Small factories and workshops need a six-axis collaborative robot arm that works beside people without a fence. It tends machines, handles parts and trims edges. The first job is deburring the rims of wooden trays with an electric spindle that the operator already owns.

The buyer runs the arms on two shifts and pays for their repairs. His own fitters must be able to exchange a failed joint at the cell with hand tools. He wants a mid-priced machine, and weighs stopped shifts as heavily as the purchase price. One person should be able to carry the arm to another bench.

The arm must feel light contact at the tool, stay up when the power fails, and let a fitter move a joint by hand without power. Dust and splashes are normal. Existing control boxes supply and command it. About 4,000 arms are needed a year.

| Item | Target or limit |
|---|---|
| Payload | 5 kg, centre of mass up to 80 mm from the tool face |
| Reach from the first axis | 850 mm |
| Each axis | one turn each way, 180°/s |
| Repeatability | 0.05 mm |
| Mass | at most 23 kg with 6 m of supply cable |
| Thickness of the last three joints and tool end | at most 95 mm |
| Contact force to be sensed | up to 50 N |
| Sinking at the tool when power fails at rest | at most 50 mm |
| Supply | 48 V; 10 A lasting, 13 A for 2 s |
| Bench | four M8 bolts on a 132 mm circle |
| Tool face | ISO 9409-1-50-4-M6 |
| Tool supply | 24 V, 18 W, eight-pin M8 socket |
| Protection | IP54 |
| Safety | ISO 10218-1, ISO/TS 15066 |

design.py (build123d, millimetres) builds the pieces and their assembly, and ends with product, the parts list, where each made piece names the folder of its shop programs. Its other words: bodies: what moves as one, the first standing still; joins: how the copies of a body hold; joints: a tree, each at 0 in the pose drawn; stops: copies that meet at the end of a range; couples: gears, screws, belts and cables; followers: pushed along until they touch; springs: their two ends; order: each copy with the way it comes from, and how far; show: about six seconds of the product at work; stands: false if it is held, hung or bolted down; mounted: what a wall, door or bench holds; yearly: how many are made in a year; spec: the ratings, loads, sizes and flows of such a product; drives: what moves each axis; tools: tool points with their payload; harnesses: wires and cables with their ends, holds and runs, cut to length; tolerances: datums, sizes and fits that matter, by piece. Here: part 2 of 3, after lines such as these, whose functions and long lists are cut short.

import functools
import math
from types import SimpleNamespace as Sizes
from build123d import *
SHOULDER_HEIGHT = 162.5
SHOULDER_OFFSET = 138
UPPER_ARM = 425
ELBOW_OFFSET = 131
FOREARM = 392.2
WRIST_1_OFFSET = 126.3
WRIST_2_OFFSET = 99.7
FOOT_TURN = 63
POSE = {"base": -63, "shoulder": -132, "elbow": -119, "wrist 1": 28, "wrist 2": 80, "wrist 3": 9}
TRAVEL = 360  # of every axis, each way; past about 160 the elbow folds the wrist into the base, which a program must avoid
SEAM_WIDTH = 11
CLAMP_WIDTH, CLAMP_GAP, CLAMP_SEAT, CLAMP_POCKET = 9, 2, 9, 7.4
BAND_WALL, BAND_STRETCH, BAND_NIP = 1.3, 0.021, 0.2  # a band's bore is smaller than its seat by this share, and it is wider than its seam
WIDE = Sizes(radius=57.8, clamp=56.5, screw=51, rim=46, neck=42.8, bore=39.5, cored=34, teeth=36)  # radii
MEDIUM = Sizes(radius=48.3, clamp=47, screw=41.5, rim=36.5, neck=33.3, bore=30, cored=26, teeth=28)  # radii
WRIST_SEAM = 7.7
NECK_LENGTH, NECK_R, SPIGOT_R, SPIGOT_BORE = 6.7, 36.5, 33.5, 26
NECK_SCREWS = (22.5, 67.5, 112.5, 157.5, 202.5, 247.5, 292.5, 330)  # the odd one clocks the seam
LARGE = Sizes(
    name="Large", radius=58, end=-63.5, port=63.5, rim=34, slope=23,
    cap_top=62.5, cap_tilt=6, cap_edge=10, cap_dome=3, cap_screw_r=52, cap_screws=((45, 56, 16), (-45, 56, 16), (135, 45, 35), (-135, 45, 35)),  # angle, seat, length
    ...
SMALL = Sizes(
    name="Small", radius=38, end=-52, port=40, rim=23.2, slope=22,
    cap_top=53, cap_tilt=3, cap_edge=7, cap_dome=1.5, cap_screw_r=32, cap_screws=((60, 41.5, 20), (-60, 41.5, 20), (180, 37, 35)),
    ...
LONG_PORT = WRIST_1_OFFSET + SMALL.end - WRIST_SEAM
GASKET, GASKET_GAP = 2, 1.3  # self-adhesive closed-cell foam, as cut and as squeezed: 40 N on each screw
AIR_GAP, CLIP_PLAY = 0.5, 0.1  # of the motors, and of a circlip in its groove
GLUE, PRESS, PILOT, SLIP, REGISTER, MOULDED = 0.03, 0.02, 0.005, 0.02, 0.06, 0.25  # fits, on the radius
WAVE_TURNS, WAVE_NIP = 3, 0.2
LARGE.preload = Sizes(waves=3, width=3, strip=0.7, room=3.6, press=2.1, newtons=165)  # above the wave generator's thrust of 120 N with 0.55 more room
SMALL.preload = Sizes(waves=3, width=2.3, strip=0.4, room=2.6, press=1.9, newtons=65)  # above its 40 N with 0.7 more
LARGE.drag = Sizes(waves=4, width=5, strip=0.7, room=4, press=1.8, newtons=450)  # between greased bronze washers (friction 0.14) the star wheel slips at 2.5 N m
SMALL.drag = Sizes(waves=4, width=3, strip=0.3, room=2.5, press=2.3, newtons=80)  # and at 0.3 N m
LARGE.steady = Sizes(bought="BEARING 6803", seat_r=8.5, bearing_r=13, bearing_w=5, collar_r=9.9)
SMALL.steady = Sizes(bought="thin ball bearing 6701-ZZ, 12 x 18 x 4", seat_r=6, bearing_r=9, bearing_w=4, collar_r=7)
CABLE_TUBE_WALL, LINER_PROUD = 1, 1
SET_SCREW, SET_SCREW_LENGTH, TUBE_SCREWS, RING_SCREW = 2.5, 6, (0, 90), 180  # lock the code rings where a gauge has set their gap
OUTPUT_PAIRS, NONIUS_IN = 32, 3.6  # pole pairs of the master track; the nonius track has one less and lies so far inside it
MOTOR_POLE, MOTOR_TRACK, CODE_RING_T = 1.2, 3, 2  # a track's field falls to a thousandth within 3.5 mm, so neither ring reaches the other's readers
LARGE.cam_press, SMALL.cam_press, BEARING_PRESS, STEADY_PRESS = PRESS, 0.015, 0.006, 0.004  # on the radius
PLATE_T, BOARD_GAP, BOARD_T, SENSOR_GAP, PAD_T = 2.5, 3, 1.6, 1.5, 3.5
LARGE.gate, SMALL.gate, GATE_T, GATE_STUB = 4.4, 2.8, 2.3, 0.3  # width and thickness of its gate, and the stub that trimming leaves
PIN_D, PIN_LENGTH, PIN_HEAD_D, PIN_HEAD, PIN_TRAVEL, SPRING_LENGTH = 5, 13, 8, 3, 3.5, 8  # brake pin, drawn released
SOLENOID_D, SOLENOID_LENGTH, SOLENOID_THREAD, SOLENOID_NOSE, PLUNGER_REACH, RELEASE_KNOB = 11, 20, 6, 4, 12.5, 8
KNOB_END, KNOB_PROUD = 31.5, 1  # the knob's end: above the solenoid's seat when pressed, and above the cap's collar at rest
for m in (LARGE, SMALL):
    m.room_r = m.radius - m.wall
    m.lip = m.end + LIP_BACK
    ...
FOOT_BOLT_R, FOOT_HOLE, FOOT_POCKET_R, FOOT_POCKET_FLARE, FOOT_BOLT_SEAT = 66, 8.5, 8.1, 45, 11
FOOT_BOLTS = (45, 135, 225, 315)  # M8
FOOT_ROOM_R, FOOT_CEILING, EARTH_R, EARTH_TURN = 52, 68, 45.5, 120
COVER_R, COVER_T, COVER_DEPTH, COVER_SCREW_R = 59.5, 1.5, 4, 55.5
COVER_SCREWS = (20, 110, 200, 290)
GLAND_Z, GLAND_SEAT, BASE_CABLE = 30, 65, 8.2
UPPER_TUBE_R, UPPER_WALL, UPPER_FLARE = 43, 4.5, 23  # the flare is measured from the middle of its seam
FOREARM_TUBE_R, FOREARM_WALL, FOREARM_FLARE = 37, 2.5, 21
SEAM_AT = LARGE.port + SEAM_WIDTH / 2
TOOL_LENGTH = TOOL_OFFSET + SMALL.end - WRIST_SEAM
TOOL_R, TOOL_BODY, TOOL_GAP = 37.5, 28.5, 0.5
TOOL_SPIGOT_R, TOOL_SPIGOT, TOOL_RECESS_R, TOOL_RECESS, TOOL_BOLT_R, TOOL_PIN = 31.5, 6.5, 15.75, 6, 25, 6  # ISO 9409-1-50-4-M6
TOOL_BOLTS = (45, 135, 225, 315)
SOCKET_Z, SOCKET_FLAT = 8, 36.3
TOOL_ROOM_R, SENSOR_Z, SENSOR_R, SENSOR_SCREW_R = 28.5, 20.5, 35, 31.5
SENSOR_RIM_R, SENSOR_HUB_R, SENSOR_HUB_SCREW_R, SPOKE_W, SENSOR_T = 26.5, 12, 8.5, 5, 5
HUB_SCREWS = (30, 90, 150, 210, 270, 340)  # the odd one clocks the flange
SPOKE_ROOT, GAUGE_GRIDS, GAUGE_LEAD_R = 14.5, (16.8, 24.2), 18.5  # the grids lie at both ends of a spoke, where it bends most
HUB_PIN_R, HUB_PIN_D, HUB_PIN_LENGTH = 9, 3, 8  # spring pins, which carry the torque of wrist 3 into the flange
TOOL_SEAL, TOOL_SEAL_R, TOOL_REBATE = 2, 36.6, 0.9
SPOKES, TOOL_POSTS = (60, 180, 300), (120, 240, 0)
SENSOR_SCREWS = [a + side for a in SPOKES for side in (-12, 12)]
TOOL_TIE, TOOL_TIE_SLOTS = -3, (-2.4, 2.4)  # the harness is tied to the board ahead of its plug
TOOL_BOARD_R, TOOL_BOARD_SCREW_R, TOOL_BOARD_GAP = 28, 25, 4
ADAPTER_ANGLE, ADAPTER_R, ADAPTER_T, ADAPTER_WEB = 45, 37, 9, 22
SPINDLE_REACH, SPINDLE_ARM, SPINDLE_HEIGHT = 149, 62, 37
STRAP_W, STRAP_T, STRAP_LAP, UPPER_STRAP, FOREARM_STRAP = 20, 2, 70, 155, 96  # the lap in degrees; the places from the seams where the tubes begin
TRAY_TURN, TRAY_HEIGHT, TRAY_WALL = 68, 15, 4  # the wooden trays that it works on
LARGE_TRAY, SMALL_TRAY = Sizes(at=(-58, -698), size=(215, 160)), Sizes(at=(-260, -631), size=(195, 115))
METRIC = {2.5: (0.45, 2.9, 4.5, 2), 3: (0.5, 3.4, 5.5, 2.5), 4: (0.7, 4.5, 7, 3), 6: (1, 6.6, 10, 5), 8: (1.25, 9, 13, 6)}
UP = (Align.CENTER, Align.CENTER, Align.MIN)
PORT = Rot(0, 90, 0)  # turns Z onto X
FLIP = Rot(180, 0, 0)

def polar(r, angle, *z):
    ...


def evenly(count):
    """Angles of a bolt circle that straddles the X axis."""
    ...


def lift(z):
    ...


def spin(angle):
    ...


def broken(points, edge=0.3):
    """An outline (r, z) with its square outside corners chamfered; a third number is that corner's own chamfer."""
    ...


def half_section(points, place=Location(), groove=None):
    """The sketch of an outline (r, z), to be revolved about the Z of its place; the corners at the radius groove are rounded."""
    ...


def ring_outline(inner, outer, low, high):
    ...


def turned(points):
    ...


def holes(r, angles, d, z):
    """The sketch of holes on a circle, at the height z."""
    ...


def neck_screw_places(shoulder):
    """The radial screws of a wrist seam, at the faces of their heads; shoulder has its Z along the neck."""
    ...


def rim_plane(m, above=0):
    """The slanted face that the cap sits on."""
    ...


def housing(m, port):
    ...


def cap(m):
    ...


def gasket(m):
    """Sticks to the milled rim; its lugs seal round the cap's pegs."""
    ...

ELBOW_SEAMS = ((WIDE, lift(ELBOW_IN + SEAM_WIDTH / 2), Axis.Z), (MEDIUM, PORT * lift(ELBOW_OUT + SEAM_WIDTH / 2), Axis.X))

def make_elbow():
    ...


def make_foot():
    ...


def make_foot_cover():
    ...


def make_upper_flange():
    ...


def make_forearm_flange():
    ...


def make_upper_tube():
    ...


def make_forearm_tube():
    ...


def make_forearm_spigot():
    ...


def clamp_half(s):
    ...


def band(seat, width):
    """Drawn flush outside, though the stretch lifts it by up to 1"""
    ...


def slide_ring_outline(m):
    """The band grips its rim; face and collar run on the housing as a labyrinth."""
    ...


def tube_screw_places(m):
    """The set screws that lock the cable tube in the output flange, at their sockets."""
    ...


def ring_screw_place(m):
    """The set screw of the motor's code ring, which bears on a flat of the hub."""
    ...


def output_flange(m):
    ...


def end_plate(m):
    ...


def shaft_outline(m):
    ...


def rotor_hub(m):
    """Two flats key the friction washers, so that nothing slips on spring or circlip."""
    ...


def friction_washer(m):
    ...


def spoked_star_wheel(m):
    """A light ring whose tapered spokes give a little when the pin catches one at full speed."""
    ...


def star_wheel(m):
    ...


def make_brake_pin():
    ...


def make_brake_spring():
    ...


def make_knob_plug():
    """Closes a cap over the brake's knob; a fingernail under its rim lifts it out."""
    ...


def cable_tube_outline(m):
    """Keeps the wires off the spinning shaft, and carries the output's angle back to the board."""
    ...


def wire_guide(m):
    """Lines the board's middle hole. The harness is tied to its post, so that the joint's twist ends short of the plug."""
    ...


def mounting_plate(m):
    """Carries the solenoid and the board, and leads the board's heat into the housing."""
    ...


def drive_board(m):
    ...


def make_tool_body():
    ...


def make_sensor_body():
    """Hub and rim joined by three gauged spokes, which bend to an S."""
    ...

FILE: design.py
def tool_flange_outline():
    back, plate, step = TOOL_BODY + TOOL_GAP, TOOL_LENGTH - TOOL_SPIGOT, SENSOR_Z + SENSOR_T + 0.3  # the step stands clear of the sensor's rim
    return broken([(0, SENSOR_Z + 3), (SENSOR_HUB_R - SLIP, SENSOR_Z + 3, 0.5), (SENSOR_HUB_R - SLIP, step), (TOOL_BOARD_R, step), (TOOL_BOARD_R, back),
                   (TOOL_R, back), (TOOL_R, plate, 2), (TOOL_SPIGOT_R, plate), (TOOL_SPIGOT_R, TOOL_LENGTH, 0.6), (TOOL_RECESS_R, TOOL_LENGTH, 0.6),
                   (TOOL_RECESS_R, TOOL_LENGTH - TOOL_RECESS), (0, TOOL_LENGTH - TOOL_RECESS)])


def make_tool_flange():
    with BuildPart() as piece:  # face to ISO 9409-1-50-4-M6
        revolve(half_section(tool_flange_outline()), Axis.Z)
        extrude(holes(TOOL_BOLT_R, TOOL_BOLTS, 6, TOOL_LENGTH), -10, mode=Mode.SUBTRACT)
        extrude(holes(TOOL_BOLT_R, [0], TOOL_PIN, TOOL_LENGTH), -7, mode=Mode.SUBTRACT)
        extrude(holes(SENSOR_HUB_SCREW_R, HUB_SCREWS, 3, SENSOR_Z + 3), 7.5, mode=Mode.SUBTRACT)
        extrude(holes(HUB_PIN_R, SPOKES, HUB_PIN_D, SENSOR_Z), HUB_PIN_LENGTH + 1, mode=Mode.SUBTRACT)
    return piece.part


def make_tool_seal():
    """Closed-cell ring between body and flange, too soft to carry load round the sensor."""
    return turned(ring_outline(TOOL_SEAL_R - 3.2, TOOL_SEAL_R, 0, TOOL_SEAL))


def make_tool_board():
    with BuildPart() as piece:
        Cylinder(TOOL_BOARD_R, BOARD_T, align=UP)
        extrude(holes(TOOL_BOARD_SCREW_R, TOOL_POSTS, 2.7, 0), BOARD_T, mode=Mode.SUBTRACT)
        extrude(holes(GAUGE_LEAD_R, SPOKES, 5, 0), BOARD_T, mode=Mode.SUBTRACT)
        with BuildSketch():
            with Locations(*[(x, TOOL_TIE) for x in TOOL_TIE_SLOTS]):
                SlotOverall(4.5, 2, rotation=90)
        extrude(amount=BOARD_T, mode=Mode.SUBTRACT)
    return piece.part


# ---- Bought parts

def screw(d, length, head="cap"):
    """ISO 4762 cap, ISO 7380 button or ISO 7045 pan head screw."""
    _, _, across, key = METRIC[d]
    r, high = {"cap": (across / 2, d), "button": (0.94 * d, 0.55 * d), "pan": (0.93 * d, 0.8 * d)}[head]
    crown = [(r, 0.9 * high), (0.9 * r, high)] if head == "cap" else [(r, 0.2 * high), (0.85 * r, 0.6 * high), (0.55 * r, high)]
    with BuildPart() as piece:
        revolve(half_section([(0, -length), (0.38 * d, -length), (d / 2, 0.12 * d - length), (d / 2, 0), (r, 0), *crown, (0, high)]), Axis.Z)
        with BuildSketch(Plane.XY.offset(high)):
            if head == "pan":
                Rectangle(0.9 * d, 0.22 * d)
                Rectangle(0.22 * d, 0.9 * d)
            else:
                RegularPolygon((key if head == "cap" else key - 0.5) / 2, 6, major_radius=False)
        extrude(amount=-0.55 * high, mode=Mode.SUBTRACT)
    return piece.part


def make_foot_bolt():
    """Drawn as far as the bench's top"""
    with BuildPart() as piece:
        add(screw(8, 25))
        split(bisect_by=Plane.XY.offset(-FOOT_BOLT_SEAT), keep=Keep.TOP)
    return piece.part


def make_neck_screw():
    with BuildPart() as piece:  # ISO 10642 M2.5 x 8
        revolve(half_section([(0, -8), (1, -8), (1.25, -7.75), (1.25, -1.55), (2.8, 0), (0, 0)]), Axis.Z)
        with BuildSketch():
            RegularPolygon(0.75, 6, major_radius=False)
        extrude(amount=-1.1, mode=Mode.SUBTRACT)
    return piece.part


def make_set_screw():
    r = SET_SCREW / 2
    with BuildPart() as piece:  # ISO 4026
        revolve(half_section([(0, -SET_SCREW_LENGTH), (r - 0.3, -SET_SCREW_LENGTH), (r, 0.3 - SET_SCREW_LENGTH), (r, 0), (0, 0)]), Axis.Z)
        with BuildSketch():
            RegularPolygon(0.65, 6, major_radius=False)
        extrude(amount=-1.5, mode=Mode.SUBTRACT)
    return piece.part


def make_strain_gauge():
    """A half bridge along each edge of a spoke sets its inner end against its outer: their sum is the axial load, their difference the sideways one, and warmth cancels."""
    inner, outer = GAUGE_GRIDS
    with BuildPart() as piece:
        with Locations(((inner + outer) / 2, 0)):
            Box(outer - inner + 2, SPOKE_W - 0.4, 0.15, align=UP)
        with Locations(*[(r, side * 1.7) for r in GAUGE_GRIDS for side in (1, -1)]):
            Box(1.4, 0.6, 0.3, align=UP)
        with Locations((GAUGE_LEAD_R, 0)):
            Box(1.2, 3, 0.3, align=UP)
    return piece.part


def make_spring_pin():
    r = HUB_PIN_D / 2 + PRESS  # 3.3 across when free
    with BuildPart() as piece:  # ISO 8752
        revolve(half_section(broken(ring_outline(r - 0.6, r, 0, HUB_PIN_LENGTH), 0.2)), Axis.Z, 345)
    return piece.part


def drilled_ring(outline, r, count, d):
    with BuildPart() as piece:
        revolve(half_section(outline), Axis.Z)
        extrude(holes(r, evenly(count), d, 0), -70, mode=Mode.SUBTRACT)
    return piece.part


def flexspline(m):
    top, boss = m.brim + m.brim_t, m.brim_r
    hat = [(m.cup_r - 0.7, m.spline + 1), (m.cup_r, m.spline + 1), (m.cup_r, m.brim), (m.gear_r - SLIP, m.brim), (m.gear_r - SLIP, top), (boss, top),
           (boss, m.brim + 0.6), (m.cup_r - 0.7, m.brim + 0.6)]
    return drilled_ring(hat, m.bolt_r, m.bolts, METRIC[m.screw][1])


def circular_spline(m):
    return drilled_ring(broken(ring_outline(m.cup_r + 0.1, m.spline_r, m.spline, m.spline_top)), m.spline_bolt_r, m.spline_bolts, METRIC[m.screw][1])


def wave_generator(m):
    """The oval cam and its thin ball bearing, drawn as one round disc"""
    cam, low = m.cup_r * 0.72, m.spline + 1.5
    return turned(broken([(m.cam_seat_r, low), (m.cup_r - 0.75, low), (m.cup_r - 0.75, m.spline_top - 1), (cam, m.spline_top - 1), (cam, m.spline_top), (m.cam_seat_r, m.spline_top)]))


def raceway(m, play):
    """The crossed rollers, drawn as a ridge on the inner ring"""
    middle = (m.spline_top + m.brim) / 2
    return [(m.race_r + play, middle - m.roller), (m.race_r + m.roller + play, middle), (m.race_r + play, middle + m.roller)]


def output_bearing_inner(m):
    with BuildPart() as piece:
        revolve(half_section([(m.cup_r + 0.8, m.spline_top), (m.race_r, m.spline_top), *raceway(m, 0), (m.race_r, m.brim - 1.5), (m.cup_r + 0.8, m.brim - 1.5)]), Axis.Z)
        extrude(holes(m.spline_bolt_r, evenly(m.spline_bolts), m.screw, m.spline_top), 2.5 * m.screw, mode=Mode.SUBTRACT)
    return piece.part


def output_bearing_outer(m):
    bore, seal = m.race_r + 0.05, m.race_r + 1.5
    outline = [(m.gear_r - SLIP, m.brim), (m.gear_r - SLIP, m.spline_top), (seal, m.spline_top), (seal, m.spline_top + 1), (bore, m.spline_top + 1), *raceway(m, 0.05), (bore, m.brim)]
    return drilled_ring(outline, m.bolt_r, m.bolts, METRIC[m.screw][1])


def ball_track(m, play):
    """The balls, drawn as a ridge on the inner ring"""
    r, w = m.collar_r + play, m.bearing_w
    return [(r, 0), (r, 0.25 * w), (r + 0.2 * w, 0.4 * w), (r + 0.2 * w, 0.6 * w), (r, 0.75 * w), (r, w)]


def shaft_bearing_inner(m):
    return turned(broken([(m.seat_r, m.bearing_w), (m.seat_r, 0), *ball_track(m, 0)]))


def shaft_bearing_outer(m):
    return turned(broken([(m.bearing_r, m.bearing_w), (m.bearing_r, 0), *ball_track(m, 0.05)]))


def stator(m):
    bore = m.rotor_r + AIR_GAP
    with BuildPart() as piece:
        revolve(half_section(broken(ring_outline(bore, m.stator_r, m.stack, m.stack_top), 0.4)), Axis.Z)
        with BuildSketch(Plane.YZ.offset(bore + 1), mode=Mode.PRIVATE) as turn:
            with Locations((0, (m.stack + m.stack_top) / 2)):
                RectangleRounded(7.5, m.stack_top - m.stack + 2 * m.winding, 2.5)
        coil = extrude(turn.sketch, m.stator_r - 3.2 - bore, mode=Mode.PRIVATE)
        with PolarLocations(0, m.slots, m.lead_turn):
            add(coil)
    return piece.part


def rotor(m):
    return turned(broken(ring_outline(m.hub_r, m.rotor_r, m.stack, m.stack_top)))


def wave_washer(w, outer):
    """Its turns lie crest to crest, and the outer crests are drawn a little into the faces that they press on."""
    pitch = (w.room + 2 * WAVE_NIP) / WAVE_TURNS
    with BuildPart() as piece:
        for turn in range(WAVE_TURNS):
            odd = turn % 2
            swing = (pitch - w.strip) / 2 + 0.08 * odd
            with BuildPart(mode=Mode.PRIVATE) as wave:
                for k in range(9):
                    with BuildSketch(Plane(spin((90 + 45 * k) / w.waves) * Plane.XZ.location)):
                        with Locations((outer - w.width / 2, (turn + 0.5) * pitch - WAVE_NIP + polar(swing, 90 + 45 * k + 180 * odd)[0])):
                            Rectangle(w.width - 0.2 * odd, w.strip)
                loft()
            with PolarLocations(0, w.waves):
                add(wave.part)
    return piece.part


def circlip(m):
    with BuildPart() as piece:  # DIN 471
        with BuildSketch():
            Circle(m.star_seat_r + 2.5)
            with Locations((m.star_seat_r + 2, 3.2), (m.star_seat_r + 2, -3.2)):
                Circle(2.2)
                Circle(1, mode=Mode.SUBTRACT)
            Circle(m.clip_groove_r, mode=Mode.SUBTRACT)
            Rectangle(30, 2.4, align=(Align.MIN, Align.CENTER), mode=Mode.SUBTRACT)
        extrude(amount=m.clip_t)
    return piece.part


def motor_code_ring(m):
    inner, outer = m.track_r - MOTOR_TRACK / 2, m.track_r + MOTOR_TRACK / 2
    with BuildPart() as piece:
        revolve(half_section(broken([(m.star_seat_r, m.ring_seat), (outer, m.ring_seat), (outer, m.ring_top), (inner, m.ring_top), (inner, m.hub_top), (m.star_seat_r, m.hub_top)])), Axis.Z)
        with Locations(ring_screw_place(m)):
            Cylinder(SET_SCREW / 2, 2 * SET_SCREW_LENGTH, mode=Mode.SUBTRACT)
    return piece.part


def output_code_ring(m):
    """Its collar stops on the bearing's inner ring, and its lip shuts the liner's flange in."""
    outer, under, collar = m.master_r + NONIUS_IN / 2, m.ring_top - CODE_RING_T, m.steady.z + m.steady.bearing_w
    return turned(broken([(m.tube_r + GLUE, collar, 0), (m.steady.collar_r, collar, 0), (m.steady.collar_r, under), (outer, under), (outer, m.ring_top),
                          (m.tube_bore + 0.1, m.ring_top, 0), (m.tube_bore + 0.1, m.tube_top + m.liner, 0), (m.tube_r + GLUE, m.tube_top + m.liner)]))


def tube_liner(m):
    outer, tip, top = m.tube_bore - REGISTER, m.tube_end - LINER_PROUD, m.tube_top + m.liner
    return turned([(m.wire_r, tip + 0.5), (outer - 0.1, tip), (outer, tip), (outer, m.tube_top), (m.tube_r - 0.1, m.tube_top), (m.tube_r - 0.1, top), (m.wire_r, top)])


def make_solenoid():
    r, nose, low = SOLENOID_D / 2, SOLENOID_THREAD / 2, 4
    return turned([(1.3, -SOLENOID_NOSE), (nose, -SOLENOID_NOSE), (nose, 0), (r, 0), (r, SOLENOID_LENGTH), (1.3, SOLENOID_LENGTH),
                   (1.3, low + 10 + PIN_TRAVEL), (2.55, low + 10 + PIN_TRAVEL), (2.55, low), (1.3, low)])


def make_solenoid_plunger():
    """Its upper end is the button that frees the brake by hand."""
    tip, button = -PLUNGER_REACH, KNOB_END - 1.4
    return turned(broken([(0, tip), (1.25, tip), (1.25, 4), (2.5, 4), (2.5, 14), (1.25, 14), (1.25, button), (RELEASE_KNOB / 2, button), (RELEASE_KNOB / 2, button + 1.4, 0.5), (0, button + 1.4)], 0))


def make_gland():
    with BuildPart() as piece:
        revolve(half_section([(0, -8), (8, -8), (8, 0), (7.6, 0), (7.6, 5.5), (9.4, 5.5), (9.4, 19), (7.6, 25), (0, 25)]), Axis.Z)
        for low, high in ((0, 3.5), (5.5, 19)):
            with BuildSketch(Plane.XY.offset(low)):
                RegularPolygon(9.5, 6, major_radius=False)
            extrude(amount=high - low)
        Cylinder(BASE_CABLE / 2, 60, mode=Mode.SUBTRACT)
    return piece.part


def make_tool_socket():
    with BuildPart() as piece:  # M8, eight pins, IEC 61076-2-104
        revolve(half_section(broken([(0, -7), (4, -7), (4, 0), (5, 0), (5, 2), (4, 2), (4, 9), (0, 9)])), Axis.Z)
        extrude(holes(1.9, evenly(7), 0.7, 9), -4, mode=Mode.SUBTRACT)
        extrude(holes(0, [0], 0.7, 9), -4, mode=Mode.SUBTRACT)
    return piece.part


LEVEL = Rot(0, 180 - ADAPTER_ANGLE, 0) * spin(180)  # from the tool face: X toward the spindle, Z along it


def make_adapter():
    with BuildPart() as piece:
        with BuildSketch(Plane(LEVEL * Plane.XZ.location)) as side:
            Polygon((-20, -26), (-4, -42), (22, -42), (SPINDLE_ARM + 38, -8), (SPINDLE_ARM + 38, 0), (SPINDLE_ARM, 0), (SPINDLE_ARM, 30), (40, 30), (26, 20), align=None)
            fillet(side.vertices().sort_by(Axis.Y)[:2], 8)
        extrude(amount=ADAPTER_WEB / 2, both=True)
        revolve(half_section(broken([(0, -4), (TOOL_RECESS_R - SLIP, -4, 0.5), (TOOL_RECESS_R - SLIP, 0), (ADAPTER_R, 0, 1), (ADAPTER_R, 20, 4), (0, 20)])), Axis.Z)
        extrude(holes(TOOL_BOLT_R, TOOL_BOLTS, 6.6, 0), ADAPTER_T, mode=Mode.SUBTRACT)
        extrude(holes(TOOL_BOLT_R, TOOL_BOLTS, 11, ADAPTER_T), 20, mode=Mode.SUBTRACT)
    return piece.part


def make_spindle_holder():
    with BuildPart() as piece:
        with BuildSketch():
            Circle(47.5)
            Rectangle(SPINDLE_REACH - SPINDLE_ARM, 36, align=(Align.MAX, Align.CENTER))
            Circle(22, mode=Mode.SUBTRACT)
        extrude(amount=SPINDLE_HEIGHT)
        chamfer(piece.edges().filter_by(Plane.XY), 1)
    return piece.part


def make_spindle_body():
    top = SPINDLE_HEIGHT
    return turned(broken([(0, -22), (40, -22, 2), (40, 0), (22, 0), (22, top), (33, top), (33, top + 5), (18, top + 9), (16, top + 18), (0, top + 18)]))


def make_spindle_nose():
    return turned(broken([(0, -88), (1.5, -84), (1.5, -72), (3.5, -72), (5.5, -68), (5.5, -56), (14, -56, 1), (14, -22), (0, -22)]))


def plug(r, length):
    return turned(broken([(0, 6), (4, 6), (4, 0, 0), (r, 0), (r, 0.6 * length), (0.7 * r, 0.7 * length), (0.7 * r, length), (0, length)], 0.6))


def strap(r):
    """Hook-and-loop tape round a tube, with its end lapped over."""
    with BuildPart() as piece:
        revolve(half_section(ring_outline(r, r + STRAP_T, -STRAP_W / 2, STRAP_W / 2)), Axis.Z)
        revolve(half_section(ring_outline(r + STRAP_T, r + 2 * STRAP_T, -STRAP_W / 2, STRAP_W / 2)), Axis.Z, -STRAP_LAP)
    return piece.part


def tray(length, width):
    with BuildPart() as piece:
        for wall, mode in ((0, Mode.ADD), (TRAY_WALL, Mode.SUBTRACT)):
            for z, inset in ((wall, wall + 10), (TRAY_HEIGHT, wall)):
                with BuildSketch(Plane.XY.offset(z)):
                    RectangleRounded(length - 2 * inset, width - 2 * inset, 24 - inset)
            loft(mode=mode)
    return piece.part


def slab(x, y, z):
    with BuildPart() as piece:
        Box(x, y, z, align=UP)
    return piece.part


# ---- One function a piece

def make_large_housing():
    return housing(LARGE, LARGE.port)


def make_large_cap():
    return cap(LARGE)


def make_large_gasket():
    return gasket(LARGE)


def make_large_output_flange():
    return output_flange(LARGE)


def make_large_end_plate():
    return end_plate(LARGE)


def make_large_star_wheel():
    return spoked_star_wheel(LARGE)


def make_large_mounting_plate():
    return mounting_plate(LARGE)


def make_large_drive_board():
    return drive_board(LARGE)


def make_large_shaft():
    return turned(shaft_outline(LARGE))


def make_large_rotor_hub():
    return rotor_hub(LARGE)


def make_large_friction_washer():
    return friction_washer(LARGE)


def make_large_wire_guide():
    return wire_guide(LARGE)


def make_large_cable_tube():
    return turned(cable_tube_outline(LARGE))


def make_large_slide_ring():
    return turned(slide_ring_outline(LARGE))


def make_small_housing():
    return housing(SMALL, SMALL.port)


def make_long_housing():
    return housing(SMALL, LONG_PORT)


def make_small_cap():
    return cap(SMALL)


def make_small_gasket():
    return gasket(SMALL)


def make_small_output_flange():
    return output_flange(SMALL)


def make_small_end_plate():
    return end_plate(SMALL)


def make_small_star_wheel():
    return star_wheel(SMALL)


def make_small_mounting_plate():
    return mounting_plate(SMALL)


def make_small_drive_board():
    return drive_board(SMALL)


def make_small_shaft():
    return turned(shaft_outline(SMALL))


def make_small_rotor_hub():
    return rotor_hub(SMALL)


def make_small_friction_washer():
    return friction_washer(SMALL)


def make_small_wire_guide():
    return wire_guide(SMALL)


def make_small_cable_tube():
    return turned(cable_tube_outline(SMALL))


def make_small_slide_ring():
    return turned(slide_ring_outline(SMALL))


def make_wide_clamp_half():
    return clamp_half(WIDE)


def make_medium_clamp_half():
    return clamp_half(MEDIUM)


def make_wide_band():
    return band(WIDE.clamp, SEAM_WIDTH + BAND_NIP)


def make_medium_band():
    return band(MEDIUM.clamp, SEAM_WIDTH + BAND_NIP)


def make_wrist_band():
    return band(NECK_R, WRIST_SEAM + BAND_NIP)


# ---- Places. A joint has one frame for its housing and one for its output.
FOOT = spin(FOOT_TURN)
OUT_1 = FOOT * lift(SHOULDER_HEIGHT)
CASE_1 = OUT_1 * spin(180 + POSE["base"])
OUT_2 = CASE_1 * PORT * lift(SHOULDER_OFFSET)
CASE_2 = OUT_2 * spin(270 + POSE["shoulder"])
CASE_3 = CASE_2 * Pos(UPPER_ARM, 0) * spin(180)
OUT_3 = CASE_3 * spin(180 + POSE["elbow"])
ELBOW = OUT_3 * lift(-ELBOW_OFFSET)
CASE_4 = ELBOW * Pos(FOREARM, 0) * Rot(0, 180, 0)
OUT_4 = CASE_4 * spin(90 - POSE["wrist 1"])
CASE_5 = OUT_4 * lift(-WRIST_1_OFFSET) * PORT.inverse()
OUT_5 = CASE_5 * spin(180 - POSE["wrist 2"])
CASE_6 = OUT_5 * lift(-WRIST_2_OFFSET) * PORT.inverse()
OUT_6 = CASE_6 * spin(180 - POSE["wrist 3"])
TOOL = OUT_6 * lift(SMALL.end - WRIST_SEAM) * FLIP
FACE = TOOL * lift(TOOL_LENGTH)
TOOL_BOARD = TOOL * lift(SENSOR_Z - TOOL_BOARD_GAP) * FLIP
SOCKET = TOOL * Pos(SOCKET_FLAT, 0, SOCKET_Z) * PORT
SPINDLE = FACE * LEVEL * Pos(SPINDLE_REACH, 0)

LARGE_CASES, LARGE_OUTS = (CASE_1, CASE_2, CASE_3), (OUT_1, OUT_2, OUT_3)
SMALL_CASES, SMALL_OUTS = (CASE_4, CASE_5, CASE_6), (OUT_4, OUT_5, OUT_6)
UPPER_SEAMS = [case * PORT * lift(SEAM_AT) for case in (CASE_2, CASE_3)]
WIDE_SEAMS = [OUT_1 * lift(-SEAM_AT), OUT_2 * lift(-SEAM_AT), *UPPER_SEAMS, OUT_3 * lift(-SEAM_AT)]
MEDIUM_SEAM = ELBOW * ELBOW_SEAMS[1][1]
NECKS = [CASE_4 * PORT * lift(SMALL.port), CASE_5 * PORT * lift(LONG_PORT), CASE_6 * PORT * lift(SMALL.port), TOOL * FLIP]
HALVES = (spin(0), spin(180))


def copies(piece, frames, *places):
    """A copy at each place in each frame."""
    return [frame * place * piece for frame in frames for place in places or [Location()]]


def circle(r, angles, z, turn=Location()):
    return [Pos(*polar(r, a, z)) * turn for a in angles]


def cap_screw_places(m, length):
    return [Pos(*polar(m.cap_screw_r, a, seat)) for a, seat, long in m.cap_screws if long == length]


def clamp_screw_places(s):
    return [half * Pos(s.screw, CLAMP_SEAT) * Rot(-90, 0, 0) for half in HALVES]


def set_screw_places(m, case, out):
    return [case * ring_screw_place(m), *[out * place for place in tube_screw_places(m)]]


def on_pin(m, z):
    return Pos(*polar(m.pin_r, m.pin_turn, z))


if __name__ == "__main__":
    L, S = LARGE, SMALL
    EVERY = [(L, case) for case in LARGE_CASES] + [(S, case) for case in SMALL_CASES]
    assembly = Compound(children=[
        FOOT * make_foot(),  # Foot-1
        *copies(make_foot_bolt(), [FOOT], *circle(FOOT_BOLT_R, FOOT_BOLTS, FOOT_BOLT_SEAT)),  # Foot bolt
        FOOT * lift(COVER_DEPTH - COVER_T) * make_foot_cover(),  # Foot cover-1
        *copies(screw(3, 8, "button"), [FOOT], *circle(COVER_SCREW_R, COVER_SCREWS, COVER_DEPTH - COVER_T, FLIP)),  # Cover screw
        FOOT * Pos(GLAND_SEAT, 0, GLAND_Z) * PORT * make_gland(),  # Cable gland-1
        FOOT * Pos(*polar(EARTH_R, EARTH_TURN, FOOT_CEILING - 0.8)) * FLIP * screw(4, 8),  # Earth screw-1
        *copies(make_upper_flange(), UPPER_SEAMS, FLIP),  # Upper flange
        UPPER_SEAMS[0] * lift(UPPER_FLARE) * make_upper_tube(),  # Upper tube-1
        ELBOW * make_elbow(),  # Elbow-1
        MEDIUM_SEAM * FLIP * make_forearm_flange(),  # Forearm flange-1
        MEDIUM_SEAM * lift(FOREARM_FLARE) * make_forearm_tube(),  # Forearm tube-1
        NECKS[0] * make_forearm_spigot(),  # Forearm spigot-1
        *copies(make_wide_clamp_half(), WIDE_SEAMS, *HALVES),  # Wide clamp half
        *copies(make_medium_clamp_half(), [MEDIUM_SEAM], *HALVES),  # Medium clamp half
        *copies(screw(4, 16), [seam * p for seam in WIDE_SEAMS for p in clamp_screw_places(WIDE)] + [MEDIUM_SEAM * p for p in clamp_screw_places(MEDIUM)]),  # Clamp screw
        *copies(make_neck_screw(), [p for neck in NECKS for p in neck_screw_places(neck)]),  # Neck screw
        *copies(make_wide_band(), WIDE_SEAMS),  # Wide band
        MEDIUM_SEAM * make_medium_band(),  # Medium band-1
        *copies(make_wrist_band(), NECKS, lift(WRIST_SEAM / 2)),  # Wrist band
        *copies(make_large_housing(), LARGE_CASES),  # Large housing
        *copies(make_small_housing(), [CASE_4, CASE_6]),  # Small housing
        CASE_5 * make_long_housing(),  # Long housing-1
        *copies(make_large_cap(), LARGE_CASES),  # Large cap
        *copies(make_large_gasket(), LARGE_CASES, rim_plane(L, (GASKET_GAP - GASKET) / 2).location),  # Large cap gasket
        *copies(make_large_slide_ring(), LARGE_CASES, lift(L.lip)),  # Large slide ring
        *copies(make_large_output_flange(), LARGE_OUTS),  # Large output flange
        *copies(screw(L.screw, L.spline_bolt_length), LARGE_OUTS, *circle(L.spline_bolt_r, evenly(L.spline_bolts), L.spline - L.web, FLIP)),  # Large flange screw
        *copies(make_large_cable_tube(), LARGE_OUTS),  # Large cable tube
        *copies(tube_liner(L), LARGE_OUTS),  # Large tube liner
        *copies(shaft_bearing_inner(L.steady), LARGE_OUTS, lift(L.steady.z)),  # Large tube bearing inner ring
        *copies(shaft_bearing_outer(L.steady), LARGE_OUTS, lift(L.steady.z)),  # Large tube bearing outer ring
        *copies(output_code_ring(L), LARGE_OUTS),  # Large output encoder ring
        *copies(circular_spline(L), LARGE_OUTS),  # Large circular spline
        *copies(output_bearing_inner(L), LARGE_OUTS),  # Large output bearing inner ring
        *copies(output_bearing_outer(L), LARGE_CASES),  # Large output bearing outer ring
        *copies(flexspline(L), LARGE_CASES),  # Large flexspline
        *copies(wave_generator(L), LARGE_CASES),  # Large wave generator
        *copies(make_large_end_plate(), LARGE_CASES),  # Large end plate
        *copies(screw(L.screw, L.bolt_length), LARGE_CASES, *circle(L.bolt_r, evenly(L.bolts), L.spline_top, FLIP)),  # Large gear screw
        *copies(make_large_shaft(), LARGE_CASES),  # Large shaft
        *copies(shaft_bearing_inner(L), LARGE_CASES, lift(L.front_bearing), lift(L.rear_bearing)),  # Large shaft bearing inner ring
        *copies(shaft_bearing_outer(L), LARGE_CASES, lift(L.front_bearing), lift(L.rear_bearing)),  # Large shaft bearing outer ring
        *copies(wave_washer(L.preload, L.bearing_r - 0.2), LARGE_CASES, lift(L.rear_bearing + L.bearing_w)),  # Large preload washer
        *copies(stator(L), LARGE_CASES),  # Large stator
        *copies(rotor(L), LARGE_CASES),  # Large rotor
        *copies(make_large_rotor_hub(), LARGE_CASES),  # Large rotor hub
        *copies(wave_washer(L.drag, L.drag_r), LARGE_CASES, lift(L.drag_seat)),  # Large brake washer
        *copies(make_large_friction_washer(), LARGE_CASES, lift(L.star - L.friction_t), lift(L.star + L.star_t)),  # Large friction washer
        *copies(make_large_star_wheel(), LARGE_CASES, lift(L.star)),  # Large brake star wheel
        *copies(circlip(L), LARGE_CASES, lift(L.clip)),  # Large circlip
        *copies(motor_code_ring(L), LARGE_CASES),  # Large motor encoder ring
        *copies(make_large_mounting_plate(), LARGE_CASES, lift(L.plate)),  # Large mounting plate
        *copies(slab(*L.pad[:2], PAD_T), LARGE_CASES, Pos(0, L.pad[2], L.plate + PLATE_T)),  # Large thermal pad
        *copies(make_large_drive_board(), LARGE_CASES, lift(L.board)),  # Large drive board
        *copies(make_large_wire_guide(), LARGE_CASES, lift(L.board + BOARD_T)),  # Large wire guide
        *copies(make_small_cap(), SMALL_CASES),  # Small cap
        *copies(make_small_gasket(), SMALL_CASES, rim_plane(S, (GASKET_GAP - GASKET) / 2).location),  # Small cap gasket
        *copies(make_small_slide_ring(), SMALL_CASES, lift(S.lip)),  # Small slide ring
        *copies(make_small_output_flange(), SMALL_OUTS),  # Small output flange
        *copies(screw(S.screw, S.spline_bolt_length), SMALL_OUTS, *circle(S.spline_bolt_r, evenly(S.spline_bolts), S.spline - S.web, FLIP)),  # Small flange screw
        *copies(make_small_cable_tube(), SMALL_OUTS),  # Small cable tube
        *copies(tube_liner(S), SMALL_OUTS),  # Small tube liner
        *copies(shaft_bearing_inner(S.steady), SMALL_OUTS, lift(S.steady.z)),  # Small tube bearing inner ring
        *copies(shaft_bearing_outer(S.steady), SMALL_OUTS, lift(S.steady.z)),  # Small tube bearing outer ring
        *copies(output_code_ring(S), SMALL_OUTS),  # Small output encoder ring
        *copies(circular_spline(S), SMALL_OUTS),  # Small circular spline
        *copies(output_bearing_inner(S), SMALL_OUTS),  # Small output bearing inner ring
        *copies(output_bearing_outer(S), SMALL_CASES),  # Small output bearing outer ring
        *copies(flexspline(S), SMALL_CASES),  # Small flexspline
        *copies(wave_generator(S), SMALL_CASES),  # Small wave generator
        *copies(make_small_end_plate(), SMALL_CASES),  # Small end plate
        *copies(screw(S.screw, S.bolt_length), SMALL_CASES, *circle(S.bolt_r, evenly(S.bolts), S.spline_top, FLIP)),  # Small gear screw
        *copies(make_small_shaft(), SMALL_CASES),  # Small shaft
        *copies(shaft_bearing_inner(S), SMALL_CASES, lift(S.front_bearing), lift(S.rear_bearing)),  # Small shaft bearing inner ring
        *copies(shaft_bearing_outer(S), SMALL_CASES, lift(S.front_bearing), lift(S.rear_bearing)),  # Small shaft bearing outer ring
        *copies(wave_washer(S.preload, S.bearing_r - 0.2), SMALL_CASES, lift(S.rear_bearing + S.bearing_w)),  # Small preload washer
        *copies(stator(S), SMALL_CASES),  # Small stator
        *copies(rotor(S), SMALL_CASES),  # Small rotor
        *copies(make_small_rotor_hub(), SMALL_CASES),  # Small rotor hub
        *copies(wave_washer(S.drag, S.drag_r), SMALL_CASES, lift(S.drag_seat)),  # Small brake washer
        *copies(make_small_friction_washer(), SMALL_CASES, lift(S.star - S.friction_t), lift(S.star + S.star_t)),  # Small friction washer
        *copies(make_small_star_wheel(), SMALL_CASES, spin(S.pin_turn) * lift(S.star)),  # Small brake star wheel
        *copies(circlip(S), SMALL_CASES, lift(S.clip)),  # Small circlip
        *copies(motor_code_ring(S), SMALL_CASES),  # Small motor encoder ring
        *copies(make_small_mounting_plate(), SMALL_CASES, lift(S.plate)),  # Small mounting plate
        *copies(slab(*S.pad[:2], PAD_T), SMALL_CASES, Pos(0, S.pad[2], S.plate + PLATE_T)),  # Small thermal pad
        *copies(make_small_drive_board(), SMALL_CASES, lift(S.board)),  # Small drive board
        *copies(make_small_wire_guide(), SMALL_CASES, lift(S.board + BOARD_T)),  # Small wire guide
        *copies(make_set_screw(), [p for (m, case), out in zip(EVERY, LARGE_OUTS + SMALL_OUTS) for p in set_screw_places(m, case, out)]),  # Set screw
        *copies(make_brake_pin(), [case * on_pin(m, m.pin_seat) for m, case in EVERY]),  # Brake pin
        *copies(make_brake_spring(), [case * on_pin(m, m.pin_seat - PIN_LENGTH - SPRING_LENGTH) for m, case in EVERY]),  # Brake spring
        *copies(make_solenoid(), [case * on_pin(m, m.solenoid) for m, case in EVERY]),  # Brake solenoid
        *copies(make_solenoid_plunger(), [case * on_pin(m, m.solenoid) for m, case in EVERY]),  # Solenoid plunger
        *copies(make_knob_plug(), [case * on_pin(m, m.knob_rim) for m, case in EVERY]),  # Knob plug
        *copies(screw(2.5, 12), [case * p for m, case in EVERY for p in circle(m.post_r, m.posts, m.board + BOARD_T)]),  # Board screw
        *copies(screw(3, 16, "pan"), LARGE_CASES, *cap_screw_places(L, 16)),  # Large cap screw
        *copies(screw(3, 20, "pan"), SMALL_CASES, *cap_screw_places(S, 20)),  # Small cap screw

        *copies(screw(3, 35, "pan"), [case * p for m, case in EVERY for p in cap_screw_places(m, 35)]),  # Long cap screw
        TOOL * make_tool_body(),  # Tool body-1
        TOOL * make_sensor_body(),  # Sensor body-1
        TOOL * make_tool_flange(),  # Tool flange-1
        TOOL * lift(TOOL_BODY + (TOOL_GAP - TOOL_REBATE - TOOL_SEAL) / 2) * make_tool_seal(),  # Tool seal-1
        *copies(make_spring_pin(), [TOOL], *circle(HUB_PIN_R, SPOKES, SENSOR_Z)),  # Hub pin
        *copies(screw(3, 8), [TOOL], *circle(SENSOR_SCREW_R, SENSOR_SCREWS, SENSOR_Z + 3), *circle(SENSOR_HUB_SCREW_R, HUB_SCREWS, SENSOR_Z, FLIP)),  # Sensor screw
        *copies(make_strain_gauge(), [TOOL], *[spin(a) * lift(SENSOR_Z) * FLIP for a in SPOKES]),  # Strain gauge
        *copies(turned(ring_outline(1.35, 2.5, 0, TOOL_BOARD_GAP)), [TOOL], *circle(TOOL_BOARD_SCREW_R, TOOL_POSTS, SENSOR_Z, FLIP)),  # Board spacer
        TOOL_BOARD * make_tool_board(),  # Tool board-1
        *copies(screw(2.5, 10), [TOOL], *circle(TOOL_BOARD_SCREW_R, TOOL_POSTS, SENSOR_Z - TOOL_BOARD_GAP - BOARD_T, FLIP)),  # Tool board screw
        SOCKET * make_tool_socket(),  # Tool socket-1
        FACE * make_adapter(),  # Tool adapter-1
        *copies(screw(6, 16), [FACE], *circle(TOOL_BOLT_R, TOOL_BOLTS, ADAPTER_T)),  # Adapter screw
        SPINDLE * make_spindle_holder(),  # Spindle holder-1
        SPINDLE * make_spindle_body(),  # Spindle body-1
        SPINDLE * make_spindle_nose(),  # Spindle nose-1
        SPINDLE * lift(SPINDLE_HEIGHT + 18) * plug(13, 31),  # Spindle plug-1
        SOCKET * lift(3) * plug(7, 54),  # Tool plug-1
        UPPER_SEAMS[0] * lift(UPPER_STRAP) * spin(180) * strap(UPPER_TUBE_R),  # Upper strap-1
        MEDIUM_SEAM * lift(FOREARM_STRAP) * strap(FOREARM_TUBE_R),  # Forearm strap-1
        Pos(LARGE_TRAY.at) * spin(TRAY_TURN) * tray(*LARGE_TRAY.size),  # Large tray-1
        Pos(SMALL_TRAY.at) * spin(TRAY_TURN) * tray(*SMALL_TRAY.size),  # Small tray-1
    ])


# ---- The product

def point(frame, *at):
    return [round(v, 3) for v in (frame * Pos(*at)).position]


def way(frame, *along):
    return [round(v, 5) for v in (frame * Pos(*along)).position - frame.position]


def several(piece, count, group=1, skip=0):
    """The names of one group of copies."""
    return [f"{piece}-{skip + (group - 1) * count + k + 1}" for k in range(count)]


def put(names, frame=Location(), along=(0, 0, 1), travel=60):
    return {"put": [names] if isinstance(names, str) else names, "from": way(frame, *along), "travel": travel}


def made(name, material, finish, folder=None, **more):
    return {name: {"folder": folder or name.lower().replace(" ", "_"), "material": material, "finish": finish, **more}}


GREY, BLUE, BRIGHT = "#62605d paint", "#9cc6e2 plastic", "aluminium"
CAST, WROUGHT, HARD = "aluminium A356", "aluminium 6061-T6", "aluminium 7075-T6"  # the castings are heat treated to T6 before they are machined
BELOW = (0, 0, -1)
# Rated is what a joint gives without end, peak the controller's limit. Large: 1.52 N m x 101 x 0.72 = 110, and the gear allows a mean of 140;
# stretched out with 5 kg the shoulder holds 106. Small: the motor gives 23, and the gear allows a mean of 14; 5 kg, 100 mm out from the tool face, asks 12.
LARGE.rating, SMALL.rating = {"rated": 110, "peak": 150}, {"rated": 13, "peak": 28}
LARGE.gear = "strain wave gear unit SHG-25-100, with crossed roller bearing and seal; to order with a bare cam bored 27.8 and the output bolts on 71"
SMALL.gear = "strain wave gear unit SHG-14-100, with crossed roller bearing and seal; to order with a bare cam bored 18.8"
LARGE.motor = "frameless servo motor 76 x 21, 48 V, 1.52 N m, 4 N m peak, 3500 rpm"
SMALL.motor = "frameless servo motor 50 x 14, 48 V, 0.35 N m, 1 N m peak, 3500 rpm"
LARGE.grams = Sizes(spline=215, inner=300, outer=510, flex=110, wave=150, stator=550, rotor=93)
SMALL.grams = Sizes(spline=50, inner=100, outer=160, flex=40, wave=25, stator=135, rotor=30)
# The full 48 V (24 W, 1000 ampere-turns) pulls a solenoid in for 0.1 s; then its board chops it to a quarter.
SOLENOID = "tubular push solenoid 11 x 20, 96 ohm, 1.5 W lasting, conical pole, with knob on a long rod, its end 31.5 above the seat when pressed; 3.5 mm stroke, 1 N at its start on a 48 V pulse and 4 N held"
SPINDLE_UNIT = {"bought": "compliant deburring spindle, 24 V 18 W, on a 45 degree adapter for ISO 9409-1-50-4-M6", "material": "aluminium", "prop": True}
TOOL_GRAMS = {"Tool adapter": 350, "Spindle holder": 550, "Spindle body": 650, "Spindle nose": 170, "Spindle plug": 40, "Tool plug": 20}

pieces = {
    **made("Foot", WROUGHT, BRIGHT), **made("Foot cover", "aluminium 5052-H32", BRIGHT),
    **made("Upper flange", WROUGHT, BRIGHT), **made("Upper tube", WROUGHT, BRIGHT), **made("Elbow", CAST, GREY),
    **made("Forearm flange", WROUGHT, BRIGHT), **made("Forearm tube", WROUGHT, BRIGHT), **made("Forearm spigot", WROUGHT, BRIGHT),
    **made("Wide clamp half", HARD, BRIGHT), **made("Medium clamp half", HARD, BRIGHT),
    **made("Wide band", "rubber NBR", "black rubber"), **made("Medium band", "rubber NBR", "black rubber"), **made("Wrist band", "rubber NBR", "black rubber"),
    **made("Long housing", CAST, GREY),
    **made("Brake pin", "bolt steel 23MnB4", "steel"), **made("Brake spring", "spring steel", "steel"), **made("Knob plug", "rubber NBR", "black rubber"),
    **made("Tool body", WROUGHT, BRIGHT), **made("Sensor body", HARD, BRIGHT), **made("Tool flange", WROUGHT, BRIGHT),
    **made("Tool seal", "foam", "grey rubber"), **made("Tool board", "FR4", "green plastic"),
    # All screws but the earth screw, which has a toothed lug, carry a patch of threadlocker
    "Cover screw": {"bought": "ISO7380 M3x8"}, "Earth screw": {"bought": "ISO4762 M4x8"},
    "Clamp screw": {"bought": "ISO4762 M4x16"}, "Neck screw": {"bought": "ISO10642 M2.5x8"}, "Board screw": {"bought": "ISO4762 M2.5x12"},
    "Large cap screw": {"bought": "ISO7045 M3x16", "finish": "zinc steel"}, "Small cap screw": {"bought": "ISO7045 M3x20", "finish": "zinc steel"},
    "Long cap screw": {"bought": "ISO7045 M3x35", "finish": "zinc steel"},
    "Sensor screw": {"bought": "ISO4762 M3x8"}, "Tool board screw": {"bought": "ISO4762 M2.5x10"},
    "Set screw": {"bought": f"ISO4026 M{SET_SCREW}x{SET_SCREW_LENGTH}"}, "Cable gland": {"bought": "GLAND M16", "finish": "black plastic"},
    "Hub pin": {"bought": "slotted spring pin ISO 8752 3 x 8", "material": "spring steel", "finish": "blackened steel"},
    "Board spacer": {"bought": "spacer sleeve 5 x 2.7 x 4", "material": "brass", "finish": "brass", "grams": 0.5},
    "Strain gauge": {"bought": "silicon strain gauges on a carrier, two matched half bridges 1000 ohm, gauge factor 130, with leads", "material": "polyimide", "finish": "#c98a2b plastic"},
    "Tool socket": {"bought": "M8 panel socket, 8 pins, 30 V 1.5 A, with leads", "material": "brass", "finish": "chrome", "grams": 6,
                    "threads": [{"male": True, "d": 8, "pitch": 0.5, "from": [0, 0, 0], "to": [0, 0, -7]}, {"male": True, "d": 8, "pitch": 1, "from": [0, 0, 9], "to": [0, 0, 2]}]},
    "Brake solenoid": {"bought": SOLENOID, "material": "steel", "finish": "zinc steel", "grams": 12,
                       "threads": [{"male": True, "d": SOLENOID_THREAD, "pitch": 0.75, "from": [0, 0, 0], "to": [0, 0, -SOLENOID_NOSE]}]},
    "Solenoid plunger": {"bought": SOLENOID, "material": "steel", "finish": "steel", "grams": 2.9},
    "Tool adapter": {**SPINDLE_UNIT, "finish": "black paint"},
    **{f"{size} tray": {"bought": f"{size.lower()} wooden tray, the workpiece", "material": "beech", "finish": "beech", "prop": True} for size in ("Large", "Small")},
    **{f"{tube} strap": {"bought": f"hook-and-loop strap {STRAP_W} x {length}", "material": "fabric", "finish": "black rubber"} for tube, length in (("Upper", 330), ("Forearm", 290))},
    "Foot bolt": {"bought": "socket head screw M8, 8.8, as long as the bench needs", "material": "steel", "finish": "blackened steel",
                  "threads": [{"male": True, "d": 8, "pitch": METRIC[8][0], "from": [0, 0, 0], "to": [0, 0, -FOOT_BOLT_SEAT]}]},
    "Adapter screw": {"bought": "ISO4762 M6x16", "finish": "zinc steel"},
    "Spindle holder": {**SPINDLE_UNIT, "finish": "#0b74b8 paint"},
    "Spindle body": {**SPINDLE_UNIT, "finish": "#333333 paint"}, "Spindle nose": {**SPINDLE_UNIT, "finish": "chrome"}, "Spindle plug": {**SPINDLE_UNIT, "finish": "chrome"},
    "Tool plug": {"bought": "M8 cable plug, 8 pins", "material": "brass", "finish": "chrome",
                  "threads": [{"male": False, "d": 8, "pitch": 1, "from": [0, 0, 0], "to": [0, 0, 6]}]},
}
for name, grams in TOOL_GRAMS.items():
    pieces[name]["grams"] = grams
for m in (LARGE, SMALL):
    size, steel = m.name, {"material": "steel", "finish": "steel"}
    springy = {"flexible": True, "material": "spring steel", "finish": "blackened steel"}
    tapped = [{"male": False, "d": m.screw, "pitch": METRIC[m.screw][0], "from": polar(m.spline_bolt_r, a, m.spline_top),
               "to": polar(m.spline_bolt_r, a, m.spline_top + 2.5 * m.screw)} for a in evenly(m.spline_bolts)]
    grub = ring_screw_place(m)
    grub_thread = {"male": False, "d": SET_SCREW, "pitch": METRIC[SET_SCREW][0], "to": point(grub, 0, 0, m.star_seat_r - m.flat_r - SET_SCREW_LENGTH),
                   "from": point(grub, 0, 0, m.track_r + MOTOR_TRACK / 2 - m.flat_r - SET_SCREW_LENGTH)}
    pieces |= {
        **made(f"{size} housing", CAST, GREY), **made(f"{size} cap", "PP", BLUE),
        **made(f"{size} cap gasket", "foam", "grey rubber", f"{size.lower()}_gasket"), **made(f"{size} slide ring", "acetal (POM)", "light grey plastic"),
        **made(f"{size} output flange", HARD, BRIGHT), **made(f"{size} end plate", WROUGHT, BRIGHT), **made(f"{size} cable tube", "stainless steel 304", "steel"),
        **made(f"{size} friction washer", "phosphor bronze", "bronze"), **made(f"{size} wire guide", "PC", "black plastic"),
        **made(f"{size} shaft", "alloy steel 42CrMo4", "steel"), **made(f"{size} rotor hub", "free-cutting steel 11SMnPb30", "steel"),
        **made(f"{size} brake star wheel", "steel C45", "blackened steel", f"{size.lower()}_star_wheel"),
        **made(f"{size} mounting plate", "aluminium A380", BRIGHT), **made(f"{size} drive board", "FR4", "green plastic"),
        f"{size} flange screw": {"bought": f"ISO4762 M{m.screw}x{m.spline_bolt_length}"},
        f"{size} gear screw": {"bought": f"ISO4762 M{m.screw}x{m.bolt_length}"},
        f"{size} circular spline": {"bought": m.gear, "grams": m.grams.spline, **steel},
        f"{size} output bearing inner ring": {"bought": m.gear, "grams": m.grams.inner, "threads": tapped, **steel},
        f"{size} output bearing outer ring": {"bought": m.gear, "grams": m.grams.outer, **steel},
        f"{size} flexspline": {"bought": m.gear, "grams": m.grams.flex, **steel},
        f"{size} wave generator": {"bought": m.gear, "grams": m.grams.wave, **steel},
        f"{size} shaft bearing inner ring": {"bought": f"BEARING {m.bearing}"},  # sealed on both sides, to keep the gear's grease in
        f"{size} shaft bearing outer ring": {"bought": f"BEARING {m.bearing}"},
        f"{size} tube bearing inner ring": {"bought": m.steady.bought, **steel}, f"{size} tube bearing outer ring": {"bought": m.steady.bought, **steel},
        f"{size} tube liner": {"bought": f"PTFE sleeve for bore {2 * m.tube_bore:g}, {2 * m.wire_r:g} inside, one end flanged", "material": "PTFE", "finish": "white plastic"},
        f"{size} stator": {"bought": m.motor, "grams": m.grams.stator, "material": "steel", "finish": "copper"},
        f"{size} rotor": {"bought": m.motor, "grams": m.grams.rotor, "material": "steel", "finish": "blackened steel"},
        f"{size} preload washer": {"bought": f"crest-to-crest wave spring washer for bore {2 * m.bearing_r:g}, {m.preload.room + m.preload.press:g} free, {m.preload.newtons} N at {m.preload.room}", **springy},
        f"{size} brake washer": {"bought": f"crest-to-crest wave spring washer for shaft {2 * m.star_seat_r:g}, {m.drag.room + m.drag.press:g} free, {m.drag.newtons} N at {m.drag.room}", **springy},
        f"{size} circlip": {"bought": f"circlip DIN 471 {2 * m.star_seat_r:g} x {m.clip_t}", **springy},
        f"{size} motor encoder ring": {"bought": f"magnetic code ring, {m.motor_pairs} pairs of {MOTOR_POLE} mm poles, on a hub with bore {2 * m.star_seat_r:g}",
                                       "material": "aluminium", "finish": "black paint", "threads": [grub_thread]},
        f"{size} output encoder ring": {"bought": f"magnetic code ring, absolute, nonius {OUTPUT_PAIRS}/{OUTPUT_PAIRS - 1} pairs of {m.output_pole} mm poles, bore {2 * m.tube_r:g}",
                                        "material": "steel", "finish": "blackened steel"},
        f"{size} thermal pad": {"bought": f"thermal pad {m.pad[0]} x {m.pad[1]} x {PAD_T}, self-adhesive", "material": "silicone", "finish": "#d9a3b0 plastic"},
    }

LINKS = ("foot", "shoulder link", "upper arm", "forearm", "wrist 1 link", "wrist 2 link", "tool end")
# The joints: name, size, copy of that size, housing, frames of housing and output, the links that carry these, and the sense of the axis.
JOINTS = [Sizes(name=name, m=m, k=k, n=n + 1, housing=case_name, case=case, out=out, on=LINKS[on], drives=LINKS[drives], sense=sense)
          for n, (name, m, k, case_name, case, out, on, drives, sense) in enumerate((
              ("base", LARGE, 1, "Large housing-1", CASE_1, OUT_1, 1, 0, 1),
              ("shoulder", LARGE, 2, "Large housing-2", CASE_2, OUT_2, 2, 1, 1),
              ("elbow", LARGE, 3, "Large housing-3", CASE_3, OUT_3, 2, 3, 1),
              ("wrist 1", SMALL, 1, "Small housing-1", CASE_4, OUT_4, 3, 4, -1),
              ("wrist 2", SMALL, 2, "Long housing-1", CASE_5, OUT_5, 4, 5, -1),
              ("wrist 3", SMALL, 3, "Small housing-2", CASE_6, OUT_6, 5, 6, -1)))]

bodies = {link: [] for link in LINKS}
bodies["upper arm"] += ["Upper flange-1", "Upper flange-2", "Upper tube-1", "Upper strap-1"]
bodies["forearm"] += ["Elbow-1", "Forearm flange-1", "Forearm tube-1", "Forearm spigot-1", "Forearm strap-1"]
bodies["tool end"] += ["Tool body-1", "Sensor body-1", "Tool flange-1", "Tool seal-1", "Tool board-1", "Tool socket-1", *several("Sensor screw", 12),
                       *several("Hub pin", 3), *several("Strain gauge", 3), *several("Board spacer", 3), *several("Tool board screw", 3), *several("Adapter screw", 4),
                       *[f"{name}-1" for name in TOOL_GRAMS]]
# The warmed tubes go onto their end pieces with epoxy, in a jig that clocks these; no heat reaches a finished face
TUBE_ENDS = (("Upper flange-1", "Upper tube-1"), ("Upper flange-2", "Upper tube-1"), ("Forearm flange-1", "Forearm tube-1"), ("Forearm spigot-1", "Forearm tube-1"))
joins = [*[[*pair, how] for pair in TUBE_ENDS for how in ("press", "glue")], *[[gauge, "Sensor body-1", "glue"] for gauge in several("Strain gauge", 3)],
         *[[pin, part, "press"] for pin in several("Hub pin", 3) for part in ("Sensor body-1", "Tool flange-1")],
         *[[f"{tube} strap-1", f"{tube} tube-1", "tie"] for tube in ("Upper", "Forearm")]]
axes, inner_joints, couples, followers, drives, stops, springs, module_steps, cap_steps = [], [], [], [], [], [], [], {}, []

for j in JOINTS:
    m, case = j.m, j.case

    def own(piece):
        return f"{m.name} {piece}-{j.k}"

    inner, outer = several(f"{m.name} shaft bearing inner ring", 2, j.k), several(f"{m.name} shaft bearing outer ring", 2, j.k)
    gear_screws, flange_screws = several(f"{m.name} gear screw", m.bolts, j.k), several(f"{m.name} flange screw", m.spline_bolts, j.k)
    board_screws, set_screws, friction = several("Board screw", 4, j.n), several("Set screw", 3, j.n), several(f"{m.name} friction washer", 2, j.k)
    steady = [own(f"tube bearing {ring} ring") for ring in ("inner", "outer")]
    locking = [put(name, place, travel=45) for name, place in zip(set_screws, set_screw_places(m, case, j.out))]
    cap_screws = several(f"{m.name} cap screw", 2, j.k) + several("Long cap screw", len(m.cap_screws) - 2, j.k, 0 if m is LARGE else 6)
    pin, spring, solenoid, plunger, knob_plug = (f"{piece}-{j.n}" for piece in ("Brake pin", "Brake spring", "Brake solenoid", "Solenoid plunger", "Knob plug"))
    gear = [own(p) for p in ("flexspline", "output bearing outer ring", "output bearing inner ring", "circular spline", "wave generator")]
    motor, star, brake, release = (f"{j.name} {part}" for part in ("rotor", "brake star", "brake pin", "plunger"))

    bodies[j.on] += [j.housing, outer[1], spring, solenoid, knob_plug, *gear[:2], *gear_screws, *board_screws, *cap_screws, *map(own, (
        "cap", "cap gasket", "end plate", "preload washer", "stator", "mounting plate", "thermal pad", "drive board", "wire guide"))]
    bodies[j.drives] += [outer[0], steady[0], *gear[2:4], *flange_screws, *set_screws[1:], *map(own, ("output flange", "cable tube", "tube liner", "output encoder ring", "slide ring"))]
    bodies[motor] = [*inner, steady[1], *friction, set_screws[0], *map(own, ("shaft", "wave generator", "rotor", "rotor hub", "brake washer", "circlip", "motor encoder ring"))]
    bodies[star] = [own("brake star wheel")]  # slips on the hub when the pin catches it at speed
    bodies[brake], bodies[release] = [pin], [plunger]
    joins += [[own("stator"), j.housing, "glue"], [own("rotor"), own("rotor hub"), "glue"], [own("rotor hub"), own("shaft"), "press"],
              [own("wave generator"), own("shaft"), "press"], *[[ring, own("shaft"), "press"] for ring in inner],
              [outer[0], own("output flange"), "press"],  # shrunk: the flange goes on warm, so that no force passes the balls
              [steady[0], own("cable tube"), "press"], [own("output encoder ring"), own("cable tube"), "glue"],
              [own("wire guide"), own("drive board"), "glue"], [own("thermal pad"), own("mounting plate"), "glue"],
              [own("circlip"), own("rotor hub"), "snap"], [knob_plug, own("cap"), "press"]]

    axis = {"at": point(case, 0, 0, 0), "axis": way(case, 0, 0, j.sense)}
    axes.append({"name": j.name, "type": "hinge", "on": LINKS[j.n - 1], "moves": LINKS[j.n], **axis,
                 "range": [-TRAVEL - POSE[j.name], TRAVEL - POSE[j.name]]})
    stroke = {"type": "slide", "on": j.on, "at": point(case * on_pin(m, 0), 0, 0, m.pin_seat), "axis": way(case, 0, 0, 1), "range": [0, PIN_TRAVEL]}
    inner_joints += [{"name": motor, "type": "hinge", "on": j.on, "moves": motor, **axis},
                     {"name": star, "type": "hinge", "on": motor, "moves": star, **axis, "holds_by": [friction[0], own("brake star wheel")]},
                     {"name": release, "moves": release, **stroke, "holds_by": [solenoid, plunger]},  # only while its coil has current
                     {"name": brake, "moves": brake, **stroke}]
    followers.append({"joint": brake, "between": [pin, plunger], "toward": 1})
    ratio, turning = (101, "circular spline") if j.drives == LINKS[j.n] else (-101, "flexspline")  # base and shoulder turn their own housings
    couples.append({"follows": motor, "drive": j.name, "ratio": ratio, "between": [own("wave generator"), own(turning)], "unit": True})
    drives.append({"joint": j.name, "by": [own("stator"), own("rotor")], **m.rating, "speed": 180, "brake": True})
    stops += [{"joint": brake, "at": 0, "between": [pin, j.housing]}, *[{"joint": release, "at": at, "between": [plunger, solenoid]} for at in (0, PIN_TRAVEL)]]
    springs.append({"copy": spring, "from": [j.on, point(case * on_pin(m, 0), 0, 0, m.pin_seat - PIN_LENGTH - SPRING_LENGTH)],
                    "to": [brake, point(case * on_pin(m, 0), 0, 0, m.pin_seat - PIN_LENGTH)]})

    module_steps[j.name] = [
        {"group": f"{j.name} magnets", "steps": [{"put": [own("rotor hub")]}, put(own("rotor"), case, BELOW, 30)]},
        {"group": f"{j.name} gear", "steps": [  # the cam stays in the teeth, where the gear's maker put it, and lies on an anvil while the shaft is pressed in
            {"put": gear}, put(own("shaft"), case, travel=50), put([inner[1], outer[1]], case, travel=50), put(own("preload washer"), case, travel=50),
            put(own("end plate"), case, travel=50), put([inner[0], outer[0]], case, BELOW, 20), put(f"@{j.name} magnets", case, travel=40)]},
        {"group": f"{j.name} encoder tube", "steps": [  # comes out as one toward the cap, once its two set screws are slack
            {"put": [own("cable tube")]}, put(steady, case, travel=15), put(own("tube liner"), case, travel=110), put(own("output encoder ring"), case, travel=15)]},
        {"group": f"{j.name} module", "steps": [  # each brake is greased, run in and tried for its slip torque before the encoders go on
            {"put": [j.housing]}, put(own("stator"), case, BELOW, 85), put(spring, case, travel=80), put(pin, case, travel=70),
            put(f"@{j.name} gear", case, BELOW, 100), put(gear_screws, case, BELOW), put(own("output flange"), case, BELOW, 30),
            put(flange_screws, case, BELOW, 40),
            *[put(name, case) for name in (own("brake washer"), friction[0], own("brake star wheel"), friction[1], own("circlip"), own("motor encoder ring"))],
            locking[0], put(f"@{j.name} encoder tube", case, travel=140), *locking[1:], put(own("slide ring"), case, BELOW, 20), put(own("mounting plate"), case),
            put([solenoid, plunger], case), put(own("thermal pad"), case), put(own("drive board"), case), put(board_screws, case), put(own("wire guide"), case)]}]
    cap_steps += [put(own("cap gasket"), case), put(own("cap"), case), put(cap_screws, case), put(knob_plug, case)]


def clamped(n, link, seam, first, second):
    """Closes the n-th toothed seam."""
    halves, cover = (several("Wide clamp half", 2, n), f"Wide band-{n}") if n <= 5 else (several("Medium clamp half", 2), "Medium band-1")
    screws = several("Clamp screw", 2, n)
    bodies[link] += [*halves, *screws, cover]
    joins.extend([half, flange, "clamp"] for half in halves for flange in (first, second))
    return [put(halves[0], seam, (0, 1, 0)), put(halves[1], seam, (0, -1, 0)), put(screws[0], seam, (0, 1, 0), 45), put(screws[1], seam, (0, -1, 0), 45),
            {"put": [cover], "in_place": "opened"}]  # a band is a closed ring, stretched over the link


def screwed(n, link, neck):
    """Closes the n-th wrist seam."""
    screws, cover = several("Neck screw", len(NECK_SCREWS), n), f"Wrist band-{n}"
    bodies[link] += [*screws, cover]
    joins.append([cover, neck, "press"])  # held by its own stretch
    return [*[put(name, place, travel=15) for name, place in zip(screws, neck_screw_places(NECKS[n - 1]))], {"put": [cover], "in_place": "opened"}]
